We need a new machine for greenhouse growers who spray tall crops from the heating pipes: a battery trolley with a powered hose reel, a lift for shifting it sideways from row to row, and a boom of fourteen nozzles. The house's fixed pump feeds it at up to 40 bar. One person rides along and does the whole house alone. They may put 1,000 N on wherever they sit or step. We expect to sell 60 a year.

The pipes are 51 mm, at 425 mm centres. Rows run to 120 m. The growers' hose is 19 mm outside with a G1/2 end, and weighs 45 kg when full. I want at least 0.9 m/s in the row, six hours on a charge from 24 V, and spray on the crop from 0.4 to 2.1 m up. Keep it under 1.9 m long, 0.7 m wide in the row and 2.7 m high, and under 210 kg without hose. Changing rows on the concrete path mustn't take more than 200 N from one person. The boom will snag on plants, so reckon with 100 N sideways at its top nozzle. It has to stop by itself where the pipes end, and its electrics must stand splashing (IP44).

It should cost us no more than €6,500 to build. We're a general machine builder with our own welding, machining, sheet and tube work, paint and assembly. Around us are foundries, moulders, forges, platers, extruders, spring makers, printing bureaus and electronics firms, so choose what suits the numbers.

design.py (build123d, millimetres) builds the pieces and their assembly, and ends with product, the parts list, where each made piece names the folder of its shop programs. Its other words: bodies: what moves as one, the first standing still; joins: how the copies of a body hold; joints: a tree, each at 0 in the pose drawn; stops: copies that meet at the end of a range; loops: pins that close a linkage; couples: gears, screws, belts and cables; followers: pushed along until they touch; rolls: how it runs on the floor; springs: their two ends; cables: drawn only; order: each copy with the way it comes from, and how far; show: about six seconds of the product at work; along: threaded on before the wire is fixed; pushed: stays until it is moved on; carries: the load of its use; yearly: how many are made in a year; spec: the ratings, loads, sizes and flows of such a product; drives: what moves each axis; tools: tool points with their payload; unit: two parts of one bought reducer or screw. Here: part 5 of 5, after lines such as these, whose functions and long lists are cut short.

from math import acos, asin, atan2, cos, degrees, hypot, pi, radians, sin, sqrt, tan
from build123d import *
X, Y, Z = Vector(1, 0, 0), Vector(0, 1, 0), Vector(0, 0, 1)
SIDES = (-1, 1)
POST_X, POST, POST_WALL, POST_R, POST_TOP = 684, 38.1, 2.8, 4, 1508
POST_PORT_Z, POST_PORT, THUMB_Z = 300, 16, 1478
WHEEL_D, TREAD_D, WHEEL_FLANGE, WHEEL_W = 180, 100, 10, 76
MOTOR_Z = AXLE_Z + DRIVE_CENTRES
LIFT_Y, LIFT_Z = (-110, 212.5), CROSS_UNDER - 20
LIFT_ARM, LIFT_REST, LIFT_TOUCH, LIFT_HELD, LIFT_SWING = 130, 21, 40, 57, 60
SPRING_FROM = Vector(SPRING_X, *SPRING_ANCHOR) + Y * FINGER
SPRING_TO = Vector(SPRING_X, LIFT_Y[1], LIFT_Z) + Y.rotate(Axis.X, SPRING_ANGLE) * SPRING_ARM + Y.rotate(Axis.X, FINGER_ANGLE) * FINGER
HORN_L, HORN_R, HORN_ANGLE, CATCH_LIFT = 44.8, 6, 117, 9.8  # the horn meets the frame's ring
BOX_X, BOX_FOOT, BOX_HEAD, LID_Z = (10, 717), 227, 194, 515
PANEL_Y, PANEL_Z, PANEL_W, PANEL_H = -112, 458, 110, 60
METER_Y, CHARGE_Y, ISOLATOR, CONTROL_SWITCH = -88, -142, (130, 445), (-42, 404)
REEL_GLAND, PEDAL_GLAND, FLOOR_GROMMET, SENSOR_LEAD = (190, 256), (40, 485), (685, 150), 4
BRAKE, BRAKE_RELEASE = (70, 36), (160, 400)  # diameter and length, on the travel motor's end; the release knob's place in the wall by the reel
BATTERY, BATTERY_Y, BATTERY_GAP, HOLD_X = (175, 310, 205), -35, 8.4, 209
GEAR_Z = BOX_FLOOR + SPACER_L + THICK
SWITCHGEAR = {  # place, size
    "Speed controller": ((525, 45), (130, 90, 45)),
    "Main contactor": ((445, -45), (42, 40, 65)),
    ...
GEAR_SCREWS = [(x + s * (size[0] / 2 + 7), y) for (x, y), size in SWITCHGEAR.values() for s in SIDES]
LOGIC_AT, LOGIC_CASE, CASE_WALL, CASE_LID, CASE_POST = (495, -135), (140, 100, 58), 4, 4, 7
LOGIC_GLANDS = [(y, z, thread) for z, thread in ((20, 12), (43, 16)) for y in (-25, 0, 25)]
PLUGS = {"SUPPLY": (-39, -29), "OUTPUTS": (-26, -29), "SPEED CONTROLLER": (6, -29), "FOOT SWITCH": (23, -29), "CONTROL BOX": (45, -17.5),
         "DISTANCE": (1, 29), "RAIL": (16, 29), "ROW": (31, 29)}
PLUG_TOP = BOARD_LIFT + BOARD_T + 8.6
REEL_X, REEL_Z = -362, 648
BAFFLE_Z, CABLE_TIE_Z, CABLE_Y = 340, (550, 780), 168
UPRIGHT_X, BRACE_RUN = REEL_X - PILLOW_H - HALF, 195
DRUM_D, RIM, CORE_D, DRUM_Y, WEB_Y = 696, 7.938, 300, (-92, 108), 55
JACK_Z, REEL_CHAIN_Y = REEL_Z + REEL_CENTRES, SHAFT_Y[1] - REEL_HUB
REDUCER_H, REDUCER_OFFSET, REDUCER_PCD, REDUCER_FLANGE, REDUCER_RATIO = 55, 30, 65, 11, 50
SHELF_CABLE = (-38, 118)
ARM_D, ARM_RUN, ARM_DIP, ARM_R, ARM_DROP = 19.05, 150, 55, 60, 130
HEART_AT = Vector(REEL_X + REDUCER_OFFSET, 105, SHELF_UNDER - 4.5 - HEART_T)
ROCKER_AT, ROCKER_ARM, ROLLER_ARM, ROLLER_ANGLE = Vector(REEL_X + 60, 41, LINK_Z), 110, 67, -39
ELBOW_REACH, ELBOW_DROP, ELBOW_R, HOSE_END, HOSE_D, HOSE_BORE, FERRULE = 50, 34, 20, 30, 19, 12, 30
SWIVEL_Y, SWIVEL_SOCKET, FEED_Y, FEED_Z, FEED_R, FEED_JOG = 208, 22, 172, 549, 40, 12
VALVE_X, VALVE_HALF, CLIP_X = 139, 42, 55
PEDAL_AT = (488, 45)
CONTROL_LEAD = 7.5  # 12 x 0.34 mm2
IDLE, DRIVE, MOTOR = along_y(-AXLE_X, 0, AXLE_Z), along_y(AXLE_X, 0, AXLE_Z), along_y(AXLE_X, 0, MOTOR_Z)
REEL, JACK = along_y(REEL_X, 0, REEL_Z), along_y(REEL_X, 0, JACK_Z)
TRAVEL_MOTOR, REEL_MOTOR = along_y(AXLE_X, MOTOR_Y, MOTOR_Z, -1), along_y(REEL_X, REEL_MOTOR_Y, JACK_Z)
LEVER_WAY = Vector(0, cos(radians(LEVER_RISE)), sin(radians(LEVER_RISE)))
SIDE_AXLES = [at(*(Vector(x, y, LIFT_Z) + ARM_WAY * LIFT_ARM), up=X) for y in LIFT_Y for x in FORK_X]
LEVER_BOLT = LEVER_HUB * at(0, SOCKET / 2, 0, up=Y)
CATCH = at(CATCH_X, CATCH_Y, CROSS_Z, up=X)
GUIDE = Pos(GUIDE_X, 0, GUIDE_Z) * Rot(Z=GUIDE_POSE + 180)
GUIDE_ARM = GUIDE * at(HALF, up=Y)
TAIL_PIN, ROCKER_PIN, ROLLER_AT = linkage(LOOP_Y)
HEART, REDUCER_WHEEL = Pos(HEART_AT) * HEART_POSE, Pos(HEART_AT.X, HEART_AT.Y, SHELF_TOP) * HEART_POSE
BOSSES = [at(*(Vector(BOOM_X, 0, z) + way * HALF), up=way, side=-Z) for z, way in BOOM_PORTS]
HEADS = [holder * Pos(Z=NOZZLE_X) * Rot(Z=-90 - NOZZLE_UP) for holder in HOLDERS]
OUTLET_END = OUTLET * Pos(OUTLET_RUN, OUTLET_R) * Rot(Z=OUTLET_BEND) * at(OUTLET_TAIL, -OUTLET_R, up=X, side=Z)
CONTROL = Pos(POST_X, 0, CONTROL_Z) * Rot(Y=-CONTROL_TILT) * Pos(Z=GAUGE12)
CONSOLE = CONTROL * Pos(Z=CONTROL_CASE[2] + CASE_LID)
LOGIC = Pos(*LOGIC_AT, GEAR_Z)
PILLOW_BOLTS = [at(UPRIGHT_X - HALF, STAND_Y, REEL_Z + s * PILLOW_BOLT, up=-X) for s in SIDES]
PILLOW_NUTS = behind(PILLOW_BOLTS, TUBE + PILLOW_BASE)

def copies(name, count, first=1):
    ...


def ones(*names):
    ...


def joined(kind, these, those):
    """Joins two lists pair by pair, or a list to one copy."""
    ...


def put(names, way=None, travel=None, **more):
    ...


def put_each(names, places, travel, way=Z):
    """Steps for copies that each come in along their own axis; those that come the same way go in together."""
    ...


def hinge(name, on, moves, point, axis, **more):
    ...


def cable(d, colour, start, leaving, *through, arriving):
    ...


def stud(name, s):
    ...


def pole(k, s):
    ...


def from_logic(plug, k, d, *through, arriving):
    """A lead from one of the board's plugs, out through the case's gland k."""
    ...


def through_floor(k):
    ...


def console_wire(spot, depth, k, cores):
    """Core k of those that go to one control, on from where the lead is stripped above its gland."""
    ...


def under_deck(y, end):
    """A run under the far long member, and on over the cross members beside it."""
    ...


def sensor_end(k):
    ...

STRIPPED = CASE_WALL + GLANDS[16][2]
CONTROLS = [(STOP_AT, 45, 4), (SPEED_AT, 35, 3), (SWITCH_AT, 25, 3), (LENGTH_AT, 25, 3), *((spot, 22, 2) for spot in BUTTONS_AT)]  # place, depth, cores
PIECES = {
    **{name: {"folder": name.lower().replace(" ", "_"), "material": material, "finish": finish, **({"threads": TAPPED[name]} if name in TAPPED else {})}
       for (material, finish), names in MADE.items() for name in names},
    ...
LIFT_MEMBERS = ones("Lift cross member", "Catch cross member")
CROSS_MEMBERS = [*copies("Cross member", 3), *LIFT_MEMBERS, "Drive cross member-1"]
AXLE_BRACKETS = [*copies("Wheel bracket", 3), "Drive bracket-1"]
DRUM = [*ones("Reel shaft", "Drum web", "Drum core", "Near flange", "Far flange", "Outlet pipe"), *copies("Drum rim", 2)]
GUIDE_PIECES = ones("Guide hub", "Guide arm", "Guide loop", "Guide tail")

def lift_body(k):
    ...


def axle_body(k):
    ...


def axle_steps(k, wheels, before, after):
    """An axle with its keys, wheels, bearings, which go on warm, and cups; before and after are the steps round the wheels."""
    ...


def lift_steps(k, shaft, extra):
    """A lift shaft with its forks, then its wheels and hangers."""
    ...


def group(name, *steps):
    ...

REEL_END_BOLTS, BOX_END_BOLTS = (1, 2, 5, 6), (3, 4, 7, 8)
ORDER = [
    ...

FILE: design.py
    group(
        "electrics",
        put("Electrical plate-1"), put(ones(*SWITCHGEAR, "Logic case"), Z, 20), put([*copies("Switchgear screw", len(GEAR_SCREWS)), *copies("Case screw", 2)], Z, 15),
        *(step for gland in ("Logic gland", "Harness gland") for step in (put(copies(gland, 3), X, 15), put(copies(f"{gland} nut", 3), path=[[-12, 0, 0], [0, 0, 55]]))),
        put("Logic board-1", Z, 55),
        put(copies("Board screw", 4), Z, 15), put("Logic gasket-1", Z, 10), put("Logic lid-1", Z, 20), put(copies("Case lid screw", 4), Z, 15),
    ),
    put(copies("Plate spacer", 4), Z, 20), put("@electrics", path=[[0, -4, 0], [0, 0, 115], [-18, 20, 0], [0, 0, 190]]),
    put(copies("Plate bolt", 4), Z, 55), put(copies("Plate nut", 4), -Z, 15),
    put("Battery tray-1", path=[[0, -6, 0], [0, 0, 125], [25, 24, 0], [0, 0, 180]]),
    put("Battery-2", path=[[0, 0, 26], [-150, 0, 0], [0, 16, 0], [0, 0, 270]]), put("Battery-1", path=[[0, 0, 26], [7, 16, 0], [0, 0, 270]]),
    put("Hold down-1", Z, 90), put(copies("Battery rod", 2), Z, 270), put(copies("Battery nut", 4)[::2], Z, 20), put(copies("Battery nut", 4)[1::2], -Z, 20),
    group("column", put("Column-1"), put(copies("Clinch nut", 2, 5), -X, 10), put("Column baffle-1", Y, 60), put("Column back-1", Y, 20)),
    group(
        "stand",
        put("Stand tie-1"), put(copies("Stand rail", 2), X, 30), put("Stand tie-2", X, 30), put(["@column", "Upright-1"], Z, 30), put("Brace-1", X + Z, 30),
        put(copies("Stand sleeve", 4), Z, 30), put(copies("Stand sleeve", 2, 5), -X, 30), put(copies("Tube plug", 2, 9), -Y, 20), put(copies("Tube plug", 2, 11), Y, 20),
    ),
    put("@stand", Z, 40), put(copies("Stand bolt", 4), Z, 65), put(copies("Stand nut", 4), -Z, 18),
    # Under the frame: sensors, lift, axles and the travel chain
    put(["Sensor nut-1"], Y, 10), put("Proximity sensor-1", Y, 70), put("Sensor nut-2", -Y, 35),
    put(copies("Rail sensor nut", 3), Z, 10), put(copies("Rail sensor", 3), -Z, 70), put(copies("Rail sensor nut", 3, 4), -Z, 45),
    group("catch", put("Lift catch-1"), put("Catch hub-1", -X, 30), *put_each(["Catch pedal-1"], [CATCH], 10, Y), put("Catch pivot-1", X, 30)),
    put("@catch", -Z, 100), put("Catch washer-1", X, 10), put("Catch bolt-1", X, 75), put("Catch nut-1", -X, 20),
    *(group(f"side wheel {n}", put(f"Side wheel-{n}"), put(f"Wheel sleeve-{n}", X, 45)) for n in range(1, 5)),
    *(group(f"hanger {n}", put(f"Hanger-{n}"), put(f"Lift bush-{n}", X if n % 2 else -X, 20)) for n in range(1, 5)),
    group("lever", put("Lever hub-1"), put("Lever-1", LEVER_WAY, 20), put("Catch cam-1", -X, 10), put("Lever grip-1", Z, 120)),
    group(
        "near lift",
        *lift_steps(1, "Near lift shaft-1", "Stop dog-1"), put("@lever", X, 40),
        *put_each(["Lever bolt-1"], [LEVER_BOLT], 50), *put_each(["Lever nut-1"], [LEVER_BOLT], 18, -Z),
    ),
    group("far lift", *lift_steps(2, "Far lift shaft-1", "Spring lug-1")),
    put("@near lift", -Z, 900), put("@far lift", -Z, 100),
    *(put([f"Hanger {part}-{n}" for n in REEL_END_BOLTS], -X, 50) for part in ("washer", "bolt")),
    put([f"Hanger nut-{n}" for n in REEL_END_BOLTS], path=[[14, 0, 0], [0, 0, -200]]), put([f"Hanger nut-{n}" for n in BOX_END_BOLTS], -Z, 60),
    *(put(f"Hanger {part}-{n}", path=[[-52, 0, 0], [0, 50 * s, 0], [-55, 0, 0], [0, 0, -200]]) for n, s in zip(BOX_END_BOLTS, SIDES * 2) for part in ("washer", "bolt")),
    put("Tie bar-1", X, 25), put(copies("Tie washer", 2), X, 20), put(["Wheel nut-2", "Wheel nut-4"], X, 20), put("Lift spring-1", -Z, 40),
    *(group(f"cup {n}", put(f"Bearing cup-{n}"), put(f"Cup dowel-{n}", Y * s, 12)) for n, s in enumerate(SIDES * 2, 1)),
    group("idle axle", *axle_steps(1, copies("Idle wheel", 2), [put("Idle axle-1"), put("Pulse wheel-1", Y, 110), put("Hub set screw-1", -Z, 35)], [])),
    *(group(f"drive wheel {n}", put(f"Drive wheel-{n}"), put(f"Drive tyre-{n}", way, 70)) for n, way in ((1, Y), (2, -Y))),
    group("drive axle", *axle_steps(
        2, ["@drive wheel 1", "@drive wheel 2"], [put("Drive axle-1")],
        [put("Axle spacer-1", Y, 70), put("Axle sprocket key-1", Z, 10), put("Axle sprocket-1", Y, 50), put("Hub set screw-2", -X, 20)],
    )),
    put(["@idle axle", "@drive axle"], -Z, 130), put(copies("Cup shim", 4), path=[[0, 0, 35], [-130, 0, 0]]),
    *(put(copies(name, 4)[k::2], Y * s, 25) for name in ("Hub washer", "Hub bolt") for k, s in enumerate(SIDES)),
    put("Travel chain-1", in_place="wound"),  # each chain is laid on open and closed with a connecting link
    group("guard", put("Guard face-1"), put("Guard band-1", -Y, 20)),
    put("@guard", Y, 80), put(copies("Guard screw", 2), Y, 12),
    # The reel
    group(
        "drum",
        put("Reel shaft-1"), put("Outlet pipe-1", Z, 20), put("Drum web-1", -Y, 230), put("Drum core-1", -Y, 230), put("Near flange-1", -Y, 70), put("Far flange-1", Y, 90),
        put("Drum rim-1", -Y, 20), put("Drum rim-2", Y, 20), put("Hose nipple-1", path=[list((OUTLET_END * Pos(Z=16)).position - OUTLET_END.position), [0, 120, 0]]),
        put("Reel key-1", Z, 10), put("Reel sprocket-1", -Y, 60), put("Hub set screw-4", X, 20),
        put(ones("Flange bearing", "Flange bearing insert"), -Y, 40), put("Collar set screw-3", X, 12),
        put(ones("Pillow block", "Pillow block insert"), Y, 60), put("Collar set screw-4", X, 12),
    ),
    put("@drum", Z, 800), put(copies("Flange nut", 2), path=[[55, 0, 0], [0, 0, 520]]), put(copies("Flange bolt", 2), -Y, 40),
    *put_each(copies("Pillow washer", 4), PILLOW_BOLTS + PILLOW_NUTS, 10), put(copies("Pillow bolt", 2), -X, 65), put(copies("Pillow nut", 2), X, 18),
    group("jackshaft", put("Jackshaft-1"), put(["Output key-2", "Sprocket key-2"], Z, 10), put("Jack sprocket-1", -Y, 30), put("Hub set screw-5", -X, 20)),
    group(
        "guide",
        put("Guide hub-1"), put("Guide arm-1", -X, 20), *put_each(["Guide loop-1"], [GUIDE_ARM], 20, X.rotate(Axis.Z, ARM_DIP)), put("Guide tail-1", X, 20),
        put("Guide bush-1", -Z, 15), put("Guide bush-2", Z, 15),
    ),
    group(
        "rocker",
        put("Guide rocker-1"), put("Rocker hub-1", Z, 20), put("Rocker bush-1", -Z, 15), put("Rocker bush-2", Z, 15),
        put(ones("Roller stud", "Cam roller"), Z, 15), put("Roller washer-1", -Z, 10), put("Roller nut-1", -Z, 10), put("Guide link-1", Z, 10), put("Link pin-1", -Z, 20),
    ),
    group("reducer", put(ones("Guide reducer", "Reducer worm", "Reducer wheel")), put("Coupling-1", -Y, 15), put("Hub set screw-7", X, 15)),
    group(
        "shelf",
        put("Shelf-1"), put(ones("Motor bracket", "Hood bar"), Z, 20), put("Shelf grommet-1", Z, 12), put(ones("Reel gearmotor", "Slip clutch"), path=[[0, 32, 0], [0, 0, 120]]),
        put(copies("Gearmotor washer", 4, 5), -Y, 10), put(copies("Gearmotor screw", 4, 5), -Y, 25),
        put("@reducer", Z, 60), put(copies("Reducer screw", 4), -Z, 20),
        put("@jackshaft", -Y, 200), put(["Collar set screw-2", "Hub set screw-6"], X, 15),
        *put_each(["Cam key-1"], [HEART], 10, X), put("Guide cam-1", -Z, 20), put("Cam washer-1", -Z, 10), put("Cam screw-1", -Z, 15),
        put("Guide screen-1", -Z, 20), put(copies("Screen screw", 2), -Z, 12), put("@rocker", -Z, 35), put("Rocker pivot-1", -Z, 40),
        *put_each(["@guide"], [GUIDE], 130, X), put("Guide pivot-1", -Z, 55), put("Pivot nut-1", Z, 20), put("Link pin-2", -Z, 20),
    ),
    put("@shelf", Z, 500), put(copies("Shelf screw", 2), -Y, 15), put(copies("Upright screw", 2), path=[[0, -35, 0], [0, 0, -40], [400, 0, 0]]),
    put("Reel chain-1", in_place="wound"), put("Column cover-1", X, 430), put(copies("Cover screw", 2), X, 10),
    put("Crank guard-1", X, 300), put(copies("Guard spacer", 3), X, 150), put(copies("Guard bolt", 3), -Z, 45),

    group("hood", put("Hood-1"), put("Hood near end-1", -Y, 20), put("Hood far end-1", Y, 20)),
    put("@hood", Z, 220), put(copies("Hood screw", 2), Z, 15), put("Hood end screw-1", Y, 12),
    put("Lid gasket-1", -Y, 45), put("Lid gasket-2", Y, 45),
    group("lid", put("Box lid-1"), put([*copies("Lid bearer", 3), *copies("Small clinch nut", 2)], -Z, 10)),
    put("@lid", Z, 1050), put(copies("Lid screw", 4), Z, 15),
    # The boom and its feed
    group("foot", put("Foot angle-1"), put("Boom foot-1", Z, 20), put("Boom clamp-1", X, 20)),
    group("stay", put("Stay-1"), put("Post clamp-2", -X, 20), put("Boom clamp-3", X, 20)),
    group(
        "boom",
        put("Boom-1"), put("Boom cap-1", -Z, 15), put("Boom cap-2", Z, 15), *put_each([*copies("Nozzle boss", 15), "Inlet boss-1"], BOSSES, 15),
        *(put([f"Nozzle holder-{n}", f"Nozzle head-{n}"], X if n % 2 else -X, 15) for n in range(1, 15)),
        *put_each(copies("Nozzle tip", 14), HEADS, 15, X), put(ones("Pressure gauge", "Gauge dial"), -X, 15), put("Hose adaptor-3", Y, 15),
        put("Filter-1", Y, 20), put(copies("Boom clamp", 2, 5), -Y, 15), put(copies("Filter bolt", 4), -Y, 45), put("Hose adaptor-1", -X, 15), put("Hose adaptor-2", X, 15),
    ),
    put("@foot", Z, 30), put("Foot plate-1", -Z, 15), put(copies("Clamp bolt", 4), Z, 50), put(copies("Clamp nut", 4), -Z, 15), put("Foot bolt-1", X, 30),
    put("@stay", X, 30), put("Post clamp-1", -X, 15), put(copies("Post bolt", 2), -X, 65), put(copies("Clamp nut", 2, 9), X, 18),
    put("@boom", X, 120), put(["Boom clamp-2", "Boom clamp-4"], X, 15), put(copies("Clamp bolt", 4, 5), X, 50), put(copies("Clamp nut", 4, 5), -X, 15),
    put(ones("Swivel spindle", "Swivel body"), Y, 25), put("Feed pipe-1", path=[[0, 0, -20], [0, 70, 0]]),
    put("Pipe clip-1", X, 75), put("Clip foot-1", Y, 50), put(copies("Clip screw", 2), Z, 35),
    put(ones("Ball valve", "Valve lever"), X, 25), put("Valve adaptor-1", X, 20),
    # The hoses come with their fittings crimped on: each end is offered to its adaptor, and only its nut is turned. Ends and hose are listed apart
    *(put([f"Hose elbow-{n}", f"Hose elbow nut-{n}"], way, 15) for n, way in enumerate((-X, X, Y), 1)), put(ones("Hose end", "Hose end nut"), X, 15),
    put(ones("Feed hose", "Link hose"), in_place="threaded"),
    put([*ones("Lower tie", "Upper tie"), *copies("Upright tie", 2)], in_place="tied"),
    # The control box
    group(
        "console",
        put("Control lid-1"), *put_each([*ones("Stop button", "Speed knob", "Direction switch", "Row length knob"), *copies("Push button", 2)], [CONSOLE] * 6, 50),
        *put_each([*copies("Panel nut", 2, 5), *copies("Switch nut", 4)], [CONSOLE] * 6, 50, -Z),
    ),
    group("control bracket", put("Control bracket-1"), *put_each(copies("Small clinch nut", 2, 3), [CONTROL] * 2, 10, -Z)),
    group("control case", put("Control case-1"), *put_each(["Control gland-1"], [CONTROL], 90), *put_each(["Control gland nut-1"], [CONTROL], 10, -Z)),
    group(
        "control box",
        put("Control spigot-1"), *put_each(["@control bracket"], [CONTROL], 20), *put_each(["@control case"], [CONTROL], 95), *put_each(copies("Case screw", 2, 3), [CONTROL] * 2, 15),
        *put_each(["Control gasket-1"], [CONTROL], 15), *put_each(["@console"], [CONTROL], 55), *put_each(copies("Case lid screw", 4, 5), [CONTROL] * 4, 15),
    ),
    put("@control box", Z, 100), put("Thumb screw-1", X, 15), put("Foot switch-1", Z, 30),
]

SHOW_TURN = 900

product = {
    "name": "Greenhouse pipe-rail spray cart",
    "yearly": 60,
    "pieces": PIECES,
    "bodies": {
        "frame": ["Ring half-1"],
        "idle axle": [*axle_body(1), *copies("Idle wheel", 2), *ones("Idle axle", "Pulse wheel", "Hub set screw")],
        "drive axle": [*axle_body(2), *copies("Drive wheel", 2), *copies("Drive tyre", 2), *ones("Drive axle", "Axle spacer", "Axle sprocket", "Axle sprocket key"), "Hub set screw-2"],
        "motor shaft": [*ones("Motor shaft", "Travel output", "Motor sprocket", "Output key", "Sprocket key", "Collar set screw"), "Hub set screw-3"],
        "reel": [*DRUM, *ones("Hose nipple", "Reel sprocket", "Reel key", "Flange bearing insert", "Pillow block insert", "Swivel spindle"),
                 "Hub set screw-4", *copies("Collar set screw", 2, 3)],
        "jackshaft": [*ones("Jackshaft", "Slip clutch", "Jack sprocket", "Coupling", "Reducer worm"), "Output key-2", "Sprocket key-2", *copies("Hub set screw", 3, 5), "Collar set screw-2"],
        "cam": ones("Reducer wheel", "Guide cam", "Cam key", "Cam washer", "Cam screw"),
        "rocker": [*ones("Guide rocker", "Rocker hub", "Roller stud", "Roller washer", "Roller nut"), *copies("Rocker bush", 2)],
        "roller": ["Cam roller-1"],
        "link": ["Guide link-1", *copies("Link pin", 2)],
        "guide": [*GUIDE_PIECES, *copies("Guide bush", 2)],
        "near lift": [*lift_body(1), *ones("Near lift shaft", "Stop dog", "Lever hub", "Lever", "Lever grip", "Lever bolt", "Lever nut", "Catch cam")],
        "catch": ones("Lift catch", "Catch hub", "Catch pedal"),
        "far lift": [*lift_body(2), *ones("Far lift shaft", "Spring lug")],
        "tie bar": ["Tie bar-1"],
        **{f"side wheel {n}": [f"Side wheel-{n}"] for n in range(1, 5)},
        "valve": ["Valve lever-1"],
        **{f"nozzle {n}": [f"Nozzle head-{n}", f"Nozzle tip-{n}"] for n in range(1, 15)},
    },
    "joins": [
        # MIG welds of the frame, box, stand and lift
        ["Ring half-1", "Ring half-2", "weld"],
        *joined("weld", CROSS_MEMBERS, ["Ring half-2", "Ring half-2", "Ring half-2", "Ring half-2", "Ring half-1", "Ring half-1"]),
        *(join for long_member in copies("Long member", 2) for join in joined("weld", CROSS_MEMBERS, long_member)),
        *(join for bearer in copies("Deck bearer", 2) for join in joined("weld", CROSS_MEMBERS[:4], bearer)),
        *joined("weld", AXLE_BRACKETS, ["Cross member-2"] * 2 + ["Drive cross member-1"] * 2),
        *joined("weld", ["Drive cross member-1", "Ring half-1"], "Motor plate-1"),
        *joined("weld", ["Catch cross member-1", *copies("Long member", 2), "Post-1"], "Post foot-1"),
        *joined("weld", [*ones("Sensor tab", "Spring anchor"), *copies("Sensor bracket", 3)], ["Cross member-2", "Cross member-3", "Cross member-1", "Catch cross member-1", "Cross member-1"]),
        *joined("weld", [*copies("Frame sleeve", 4), *copies("Box sleeve", 6)], copies("Long member", 2) * 5),
        *joined("weld", copies("Hanger sleeve", 8), [name for name in LIFT_MEMBERS for _ in SIDES] * 2),
        *joined("weld", ones("Thumb nut", "Catch sleeve", "Catch cam", "Catch hub", "Catch pedal"), ones("Post", "Catch cross member", "Lever hub", "Lift catch", "Lift catch")),
        *joined("weld", copies("Stand sleeve", 6), [name for name in ("Stand tie-1", "Stand tie-2", "Upright-1") for _ in SIDES]),
        *joined("weld", ones("Box front", "Box back", "Motor tray", "Motor cowl"), "Box shell-1"),
        *joined("weld", ones("Motor cowl", "Hood bar"), ones("Motor tray", "Shelf")),
        *joined("weld", ones("Hood near end", "Hood far end"), "Hood-1"),
        *(join for rail in copies("Stand rail", 2) for join in joined("weld", copies("Stand tie", 2), rail)),
        *joined("weld", ones("Column", "Upright", "Brace", "Brace"), ["Stand rail-1", "Stand rail-2", "Stand rail-2", "Upright-1"]),
        *joined("weld", [*copies("Fork plate", 4), "Stop dog-1"], "Near lift shaft-1"),
        *joined("weld", [*copies("Fork plate", 4, 5), "Spring lug-1"], "Far lift shaft-1"),
        *joined("weld", ones("Guard band", "Lever", "Motor bracket", "Control spigot"), ones("Guard face", "Lever hub", "Shelf", "Control bracket")),
        *joined("weld", ones("Column baffle", "Column back"), "Column-1"),
        *joined("weld", ones("Guide arm", "Guide tail", "Guide loop", "Rocker hub"), ones("Guide hub", "Guide hub", "Guide arm", "Guide rocker")),
        *joined("weld", ones("Near flange", "Far flange", "Drum web"), "Drum core-1"),
        *joined("weld", copies("Drum rim", 2), ones("Near flange", "Far flange")),
        # TIG welds, pickled with paste: the steel drum to its stainless shaft with 309L wire, the others with 308L
        *joined("weld", ones("Near flange", "Drum web", "Outlet pipe"), "Reel shaft-1"),
        *joined("weld", [*copies("Boom cap", 2), *copies("Nozzle boss", 15), "Inlet boss-1"], "Boom-1"),
        *joined("weld", ["Foot angle-1", "Boom clamp-1"], "Boom foot-1"),
        *joined("weld", ["Post clamp-2", "Boom clamp-3"], "Stay-1"),
        # Stitch welds under the lid, TIG with 5356 wire
        *joined("weld", copies("Lid bearer", 3), "Box lid-1"),
        # The tyres are bonded on primed seats, and the gasket is self-adhesive
        *joined("glue", copies("Drive tyre", 2), copies("Drive wheel", 2)),
        *joined("glue", copies("Lid gasket", 2), "Box shell-1"),
        # Ribbed plugs, bearings, dowels, bushes and clinch nuts
        *joined("press", copies("Tube plug", 12), [name for name in ("Cross member-1", "Cross member-3", *LIFT_MEMBERS) for _ in SIDES] + copies("Stand tie", 2) * 2),
        *joined("press", copies("Long member plug", 2), copies("Long member", 2)),
        *joined("press", copies("Bearer plug", 4), copies("Deck bearer", 2) * 2),
        *joined("press", copies("Shaft plug", 4), ["Near lift shaft-1"] * 2 + ["Far lift shaft-1"] * 2),
        *joined("press", copies("Axle bearing inner", 4), ["Idle axle-1"] * 2 + ["Drive axle-1"] * 2),
        *joined("press", copies("Cup dowel", 4), copies("Bearing cup", 4)),
        *joined("press", copies("Lift bush", 4), copies("Hanger", 4)),
        *joined("press", copies("Guide bush", 2), "Guide hub-1"),
        *joined("press", copies("Rocker bush", 2), "Rocker hub-1"),
        *joined("press", copies("Clinch nut", 6), [name for name in ones("Box front", "Box back", "Column") for _ in SIDES]),
        *joined("press", copies("Small clinch nut", 4), [name for name in ones("Box lid", "Control bracket") for _ in SIDES]),
        *joined("press", copies("Panel clinch nut", 4), "Box back-1"),
        *joined("press", copies("Vent clinch nut", 4), [name for name in ones("Box shell", "Box front") for _ in SIDES]),
        *joined("press", copies("Wall clinch nut", 2), ones("Box front", "Box back")),
        # The grip is stretched on, and the grommets' lips spring out behind the sheet
        *joined("press", ones("Lever grip", "Floor grommet", "Post grommet", "Shelf grommet"), ones("Lever", "Box shell", "Post", "Shelf")),
        # The pipes are held by cutting rings, whose nuts can be undone
        *joined("crimp", ones("Hose nipple", "Swivel body", "Ball valve"), ones("Outlet pipe", "Feed pipe", "Feed pipe")),
        # Hose ferrules
        *joined("crimp", ["Hose end-1", *copies("Hose elbow", 3)], ones("Feed hose", "Feed hose", "Link hose", "Link hose")),
        *joined("tie", ones("Lower tie", "Upper tie"), "Boom-1"),
        *joined("tie", copies("Upright tie", 2), "Upright-1"),
        ["Foot switch-1", "Box lid-1", "rests"],
    ],
    "joints": [
        hinge("travel", "frame", "drive axle", DRIVE.position, Y),
        hinge("idle", "frame", "idle axle", IDLE.position, Y),
        hinge("travel motor", "frame", "motor shaft", MOTOR.position, Y),
        hinge("reel", "frame", "reel", REEL.position, Y),
        hinge("jackshaft", "frame", "jackshaft", JACK.position, Y),
        hinge("cam", "frame", "cam", HEART_AT, Z),
        hinge("rocker", "frame", "rocker", ROCKER_AT, Z),
        hinge("roller", "rocker", "roller", ROLLER_AT, Z),
        hinge("link", "rocker", "link", ROCKER_PIN, Z),
        hinge("guide", "frame", "guide", GUIDE.position, Z),
        # A jack: past LIFT_TOUCH the wheels stay on the floor and the frame rises
        hinge("lift", "frame", "near lift", (0, LIFT_Y[0], LIFT_Z), X, range=[0, LIFT_SWING], after={"catch": CATCH_LIFT}, holds_by=["Lift catch-1", "Catch cam-1"]),
        hinge("catch", "frame", "catch", CATCH.position, X, range=[0, CATCH_LIFT], holds_by="hand"),
        hinge("tie bar", "near lift", "tie bar", SIDE_AXLES[1].position, X),
        hinge("far lift", "frame", "far lift", (0, LIFT_Y[1], LIFT_Z), X),
        *(hinge(f"side wheel {n}", "near lift" if n < 3 else "far lift", f"side wheel {n}", place.position, X) for n, place in enumerate(SIDE_AXLES, 1)),
        hinge("valve", "frame", "valve", (VALVE_X, FEED_Y, FEED_Z), Z, range=[-90, 0], holds_by=["Valve lever-1", "Ball valve-1"]),
        *(hinge(f"nozzle {n}", "frame", f"nozzle {n}", place.position, -X if n % 2 else X, holds_by=[f"Nozzle head-{n}", f"Nozzle holder-{n}"])
          for n, place in enumerate(HEADS, 1)),
    ],
    "stops": [
        *({"joint": "lift", "at": angle, "between": ["Stop dog-1", "Long member-1"]} for angle in (0, LIFT_SWING)),
        {"joint": "catch", "at": 0, "between": ["Lift catch-1", "Catch cam-1"]},
        {"joint": "catch", "at": CATCH_LIFT, "between": ["Lift catch-1", "Ring half-1"]},
    ],
    "loops": [{"between": ["tie bar", "far lift"], "at": list(SIDE_AXLES[3].position), "axis": list(X)}, {"between": ["link", "guide"], "at": list(TAIL_PIN), "axis": list(Z)}],
    "couples": [
        {"follows": "travel motor", "drive": "travel", "between": ["Motor sprocket-1", "Axle sprocket-1"], "belt": "Travel chain-1"},
        {"follows": "jackshaft", "drive": "reel", "between": ["Jack sprocket-1", "Reel sprocket-1"], "belt": "Reel chain-1"},
        {"follows": "cam", "drive": "jackshaft", "ratio": 1 / REDUCER_RATIO, "between": ["Reducer wheel-1", "Reducer worm-1"], "unit": True},
    ],
    "followers": [{"joint": "rocker", "between": ["Cam roller-1", "Guide cam-1"], "pushed": True}],
    "springs": [{"copy": "Lift spring-1", "from": ["frame", list(SPRING_FROM)], "to": ["far lift", list(SPRING_TO)]}],
    "rolls": {"along": list(X), "wheels": [["travel", "Drive wheel-1"], ["idle", "Idle wheel-1"]], "driven_by": "travel"},
    "drives": [
        # 0.95 N m x 15 x 0.8 at 200 rpm: 1.05 m/s on the 100 mm treads. The controller limits the peak and brakes the motor; the spring-applied brake takes over when power is cut.
        {"joint": "travel", "by": ["Travel gearmotor-1", "Travel output-1"], "rated": 11, "peak": 25, "speed": 1200},
        # 0.8 N m x 15 x 0.8 x 45 / 17 at 75 rpm. The controller sets the torque, so the drum keeps pace with the cart and nothing slips:
        # 20 N m for winding, which pulls the hose with 125 N on the bare core and 63 N on a full drum, and 5 N m of drag for paying out.
        # It brakes the drum whenever the cart stops. The clutch slips at 24 N m, only if the hose snags.
        {"joint": "reel", "by": ["Reel gearmotor-1", "Slip clutch-1"], "rated": 24, "peak": 24, "speed": 450},
    ],
    "tools": [{"on": "Drum core-1", "at": list(REEL.position), "payload_kg": 45}],  # 120 m of filled hose
    # The operator rides on the lid, with a foot on the switch and the valve in reach, and steps on the deck
    "carries": [{"on": ["Drum core-1"], "newtons": 450}, {"on": ["Box lid-1"], "newtons": 1000}, {"on": ["Deck-1"], "newtons": 1000}],
    # Rails: 24 V 80 Ah from two batteries in series, through the 50 A main fuse and the isolator, with all returns on the minus busbar, 6 mm2;
    #   24 V 3 A through the control fuse for the battery meter, and on through the control switch for the logic board; 5 V 50 mA from the logic board's regulator.
    # Travel motor, 16 A and 35 A peak: speed controller behind the main contactor, 2 x 4 mm2.
    #   Its brake, 0.4 A and set to 0.8 N m, is wired across the contactor's coil, with the brake's release switch ahead of both, so that the cart won't drive with the brake released.
    #   Their 4 x 0.5 mm2 run along the controllers' signal leads and in the motor's lead.
    # Reel motor, 13 A: reel controller behind the main contactor and the 25 A reel fuse, 2 x 2.5 mm2.
    # Stop button and foot switch: each has two contacts, one in the plus and one in the return of the contactor's coil and the reel controller's enable.
    #   Either contact alone cuts and brakes both motors, without the processor, so the cart runs only while the pedal is held down. The cores of the two channels lie in turn:
    #   a crushed lead joins plus to return and blows the board's fuse. The processor reads all four contacts, and won't start again if a pair disagrees, or before start is pressed.
    # Stop button, speed and row length knobs, direction switch, start and rewind buttons: control lead, 12 x 0.34 mm2, to the logic board. Foot switch: 4 x 0.34 mm2, PUR.
    # The row marker's sensor shares the lead of the rail sensor beside it, through a splitter.
    # Distance and rail sensors: a lead each to the logic board's inputs. The count starts where the rail begins. The cart creeps at 0.4 m/s within 5 m of the path
    #   and of the length set on the row length knob, and all the way in with that knob at 0, for a row whose length isn't known.
    #   It also creeps from the row's marker to the far end, whatever length is set; a marker counts only beyond the first 5 m, so rows under 8.6 m need that knob at 0. With either rail sensor off the pipes
    #   it is held to 0.22 at the treads, which is 0.4 on the flanges. At the pipes' end the rail sensor that leads stops it:
    #   330 kg on wet pipes (300 N) need 88, and 20 for 50 ms of delay, against leads of 243 at the boom's end and 156 at the reel's.
    # The board's harness, 9 x 0.5 mm2, brings its supply, and carries the contactor's coil and both controllers' signals.
    # Charging socket, with a 15 A fuse of its own: from the main fuse and the busbar, 2.5 mm2.
    # A lead of several cores is drawn as one, without its lugs, and the ties in the box and under the deck are left out
    "cables": [
        cable(7, "black", pole(0, -1), X + Z * 0.2, (HOLD_X, -155, 472), pole(1, -1), arriving=X - Z * 0.2),
        cable(7, "red", pole(1, 1), X + Z * 0.2, (420, 50, 462), (560, -20, 390), stud("Main fuse", -1), arriving=-Z),
        cable(7, "red", stud("Main fuse", 1), Z, (615, 20, 390), (625, 118, 445), (675, 134, 445), arriving=X),
        cable(7, "red", (675, 126, 445), -X, (600, 90, 470), (470, -10, 420), stud("Main contactor", -1), arriving=-Z),
        cable(7, "red", stud("Main contactor", 1), Z, (468, -5, 368), stud("Speed controller", -1), arriving=-Z),
        cable(5, "red", stud("Main contactor", 1), Z, (438, -20, 356), stud("Reel fuse", -1), arriving=-Z),
        cable(5, "red", stud("Reel fuse", 1), Z, (472, -16, 340), stud("Reel controller", -1), arriving=-Z),
        cable(4, "red", stud("Main contactor", -1), Z - X, (404, -8, 352), stud("Control fuse", -1), arriving=-Z),
        cable(7, "black", pole(0, 1), X + Z * 0.3, (200, 50, 474), (385, 66, 462), (412, 70, 380), stud("Minus busbar", -1), arriving=-Z),
        cable(7, "black", stud("Minus busbar", 1), Z, (490, 60, 372), stud("Speed controller", 1), arriving=-Z),
        cable(5, "black", stud("Minus busbar", 1), Z - Y * 0.3, (480, 24, 348), (535, -8, 322), (540, -20, GEAR_Z + 40), arriving=-Z),
        cable(3, "red", stud("Control fuse", 1), Z + X * 0.3, (520, 6, 395), (645, CONTROL_SWITCH[0] + 4, CONTROL_SWITCH[1]), (687, CONTROL_SWITCH[0] + 4, CONTROL_SWITCH[1]), arriving=X),
        cable(3, "red", (687, CONTROL_SWITCH[0] - 4, CONTROL_SWITCH[1]), -X, (645, CONTROL_SWITCH[0] - 4, 398), (500, -14, 372), (452, -10, 330), (450, -25, 306), arriving=-Y - Z),
        cable(3, "black", stud("Minus busbar", 1), Z + X * 0.3, (438, 26, 322), (440, -25, 302), arriving=-Y - Z),
        cable(10, "black", (500, 75, GEAR_Z + 45), Z, (460, 95, 370), (375, 150, 400), (330, 162, MOTOR_Z + 80), arriving=-Z),
        cable(
            8, "black", stud("Reel controller", 1), Z, (500, 20, 410), (400, 150, 425), (270, 180, 380), (200, 190, 280), *((x, *REEL_GLAND) for x in (100, 30, -25)),
            (-110, 176, 246), (-200, 169, 256), (-300, CABLE_Y, 355), (-390, CABLE_Y, 450), *((UPRIGHT_X, CABLE_Y, z) for z in CABLE_TIE_Z),
            (-428, 166, 850), (-431, 150, 900), (-427, 134, 945), (-411, 132.8, 985), (-402, 133, 1020),
            *((REEL_X + SHELF_CABLE[0], SHELF_CABLE[1] + y, z) for y, z in ((2, 1057), (-3, 1090))),
            (-398, 104, 1155), (-330, 70, 1175), (-230, 55, 1160), (-190, 14, JACK_Z + 40), arriving=-Y,
        ),
        *(cable(3, colour, stud(name, 1), Z, (520, 14 + 4 * s, 425), (645, METER_Y + 4 * s, PANEL_Z), (686.5, METER_Y + 4 * s, PANEL_Z), arriving=X)
          for colour, name, s in (("red", "Control fuse", -1), ("black", "Minus busbar", 1))),
        cable(5, "red", stud("Main fuse", 1), Z - Y * 0.5, (615, -100, 390), (645, CHARGE_Y - 4, PANEL_Z - 4), (688.5, CHARGE_Y - 4, PANEL_Z), arriving=X),
        cable(5, "black", stud("Minus busbar", -1), Z - Y * 0.3, (470, -30, 440), (645, CHARGE_Y + 4, PANEL_Z), (688.5, CHARGE_Y + 4, PANEL_Z), arriving=X),
        from_logic("OUTPUTS", 5, 8, (612, -108, 293), (626, -90, 312), (592, -72, 338), (540, -72, 322), (485, -76, 304), (445, -65, 295), arriving=Y - X),
        *(cable(3, "black", (LOGIC * Pos(*PLUGS[plug], PLUG_TOP)).position, Z, *((LOGIC * Pos(p)).position for p in ((24, -8, 40), (LOGIC_CASE[0] / 2 - 10, *LOGIC_GLANDS[5][:2]))), arriving=X)
          for plug in ("SUPPLY", "SPEED CONTROLLER")),
        cable(4, "black", (445, -25, 300), Y, (470, -8, 305), (512, -14, 308), (522, -20, GEAR_Z + 40), arriving=-Z),
        cable(4, "black", (574, 0, 270), -Y, (576, -22, 275), (570, -40, 275), (556, -45, 275), arriving=-X),
        # The brake's release wire, and the branch to the row marker's sensor
        cable(5, "black", (TRAVEL_MOTOR * Pos(60, 212 + BRAKE[1], 67)).position, -X, (140, 161, 370), (BOX_X[0] + 18, *BRAKE_RELEASE), arriving=-X),
        cable(SENSOR_LEAD, "black", sensor_end(1), Z, (-664, 200, 150), (-660, 150, 168), (-652, 60, 178), (-652, -60, 178), (-656, -122, 150), sensor_end(3), arriving=-Z),
        from_logic(
            "CONTROL BOX", 4, CONTROL_LEAD, (640, -128, 293), (678, -85, 298), *((POST_X, y, POST_PORT_Z) for y in (-45, -27, -15)), (POST_X, 2, POST_PORT_Z + 8),
            (POST_X, 9, POST_PORT_Z + 26), (POST_X, 0, 420), (POST_X, 0, 1400), (POST_X + 8, 0, 1495), *((CONTROL * Pos(Z=z)).position for z in (-6, 10, STRIPPED)), arriving=Z - X,
        ),
        *(console_wire(spot, depth, k, cores) for spot, depth, cores in CONTROLS for k in range(cores)),
        from_logic(
            "FOOT SWITCH", 3, 5, (630, -150, 320), (636, -80, 430), (640, 12, 476), *((x, *PEDAL_GLAND) for x in (685, BOX_X[1], 742)),
            (764, 38, 506), (745, 36, 530), (700, 36, 526), (640, 28, 523), (585, 4, 523),
            (530, -50, 523), (470, -85, 523), (410, -60, 523), (395, -5, 523), (440, 2, 529), (500, -20, 529), (510, -70, 529), (460, -95, 529), (405, -50, 530),
            (420, 5, 535), (475, -5, 536), (490, -55, 536), (440, -72, 536), (385, -30, 526), (390, 35, 524), (PEDAL_AT[0] - 42, PEDAL_AT[1], 528), arriving=X,
        ),
        from_logic(
            "DISTANCE", 0, SENSOR_LEAD, (630, -150, 272), (652, -60, 272), (650, 60, 275), (670, 137, 282), *through_floor(0), (664, 142, 212), *under_deck(68, -330),
            (-410, 62, 195), (-470, 42, 150), (-496, 56, 124), sensor_end(0), arriving=Y,
        ),
        from_logic(
            "RAIL", 1, SENSOR_LEAD, (625, -128, 270), (646, -60, 272), (644, 60, 275), (672, 150, 284), *through_floor(1), (668, 152, 213), *under_deck(74, -630),
            (-648, 100, 198), (-655, 175, 185), (-656, 208, 155), sensor_end(1), arriving=-Z,
        ),
        from_logic(
            "ROW", 2, SENSOR_LEAD, (620, -104, 272), (640, -60, 276), (638, 60, 278), (680, 138, 286), *through_floor(2), (702, 152, 213), (722, 162, 212),
            (738, 190, 188), (742, 210, 155), sensor_end(2), arriving=-Z,
        ),
    ],
    "order": ORDER,
    "show": [
        {"move": {"valve": -90, "catch": CATCH_LIFT, **{f"nozzle {n}": -25 for n in range(1, 15)}}, "seconds": 0.6},
        {"move": {"lift": LIFT_TOUCH}, "seconds": 0.6},
        {"move": {"lift": 0}, "seconds": 0.6},
        {"move": {"catch": 0}, "seconds": 0.2},
        {"move": {"travel": SHOW_TURN, "reel": -SHOW_TURN * WHEEL_D / (CORE_D + HOSE_D)}, "seconds": 2, "steady": True},
        {"move": {"valve": 0}, "seconds": 0.4},
        {"move": {"travel": 0, "reel": 0}, "seconds": 2, "steady": True},
    ],
    "spec": {
        "grams": 165000,
        "size": [1720, 605, 2430],
        "mates": [["Hose nipple-1", "G1/2"]],  # the supply hose
        "volts": 24, "watts": 550, "run_hours": 6,
        "ip": 44,  # the box is sealed at its lid and leads, breathes through two screened louvres, and drains round the post's foot and at the motor tray
        "loads": [
            {"in": "Boom-1", "bar": 40}, {"in": "Feed pipe-1", "bar": 40},
            {"joint": "lift", "newtons": 200}, {"joint": "reel", "newton_metres": 24}, {"joint": "travel", "newton_metres": 25},
        ],
        "flows": [{
            "of": "water", "bar": 40, "in": list((OUTLET_END * Pos(Z=18)).position), "out": list((HEADS[6] * Pos(X=33)).position),
            "open": {"valve": 0}, "shut": {"valve": -90}, "bore": 4,
        }],
    },
}
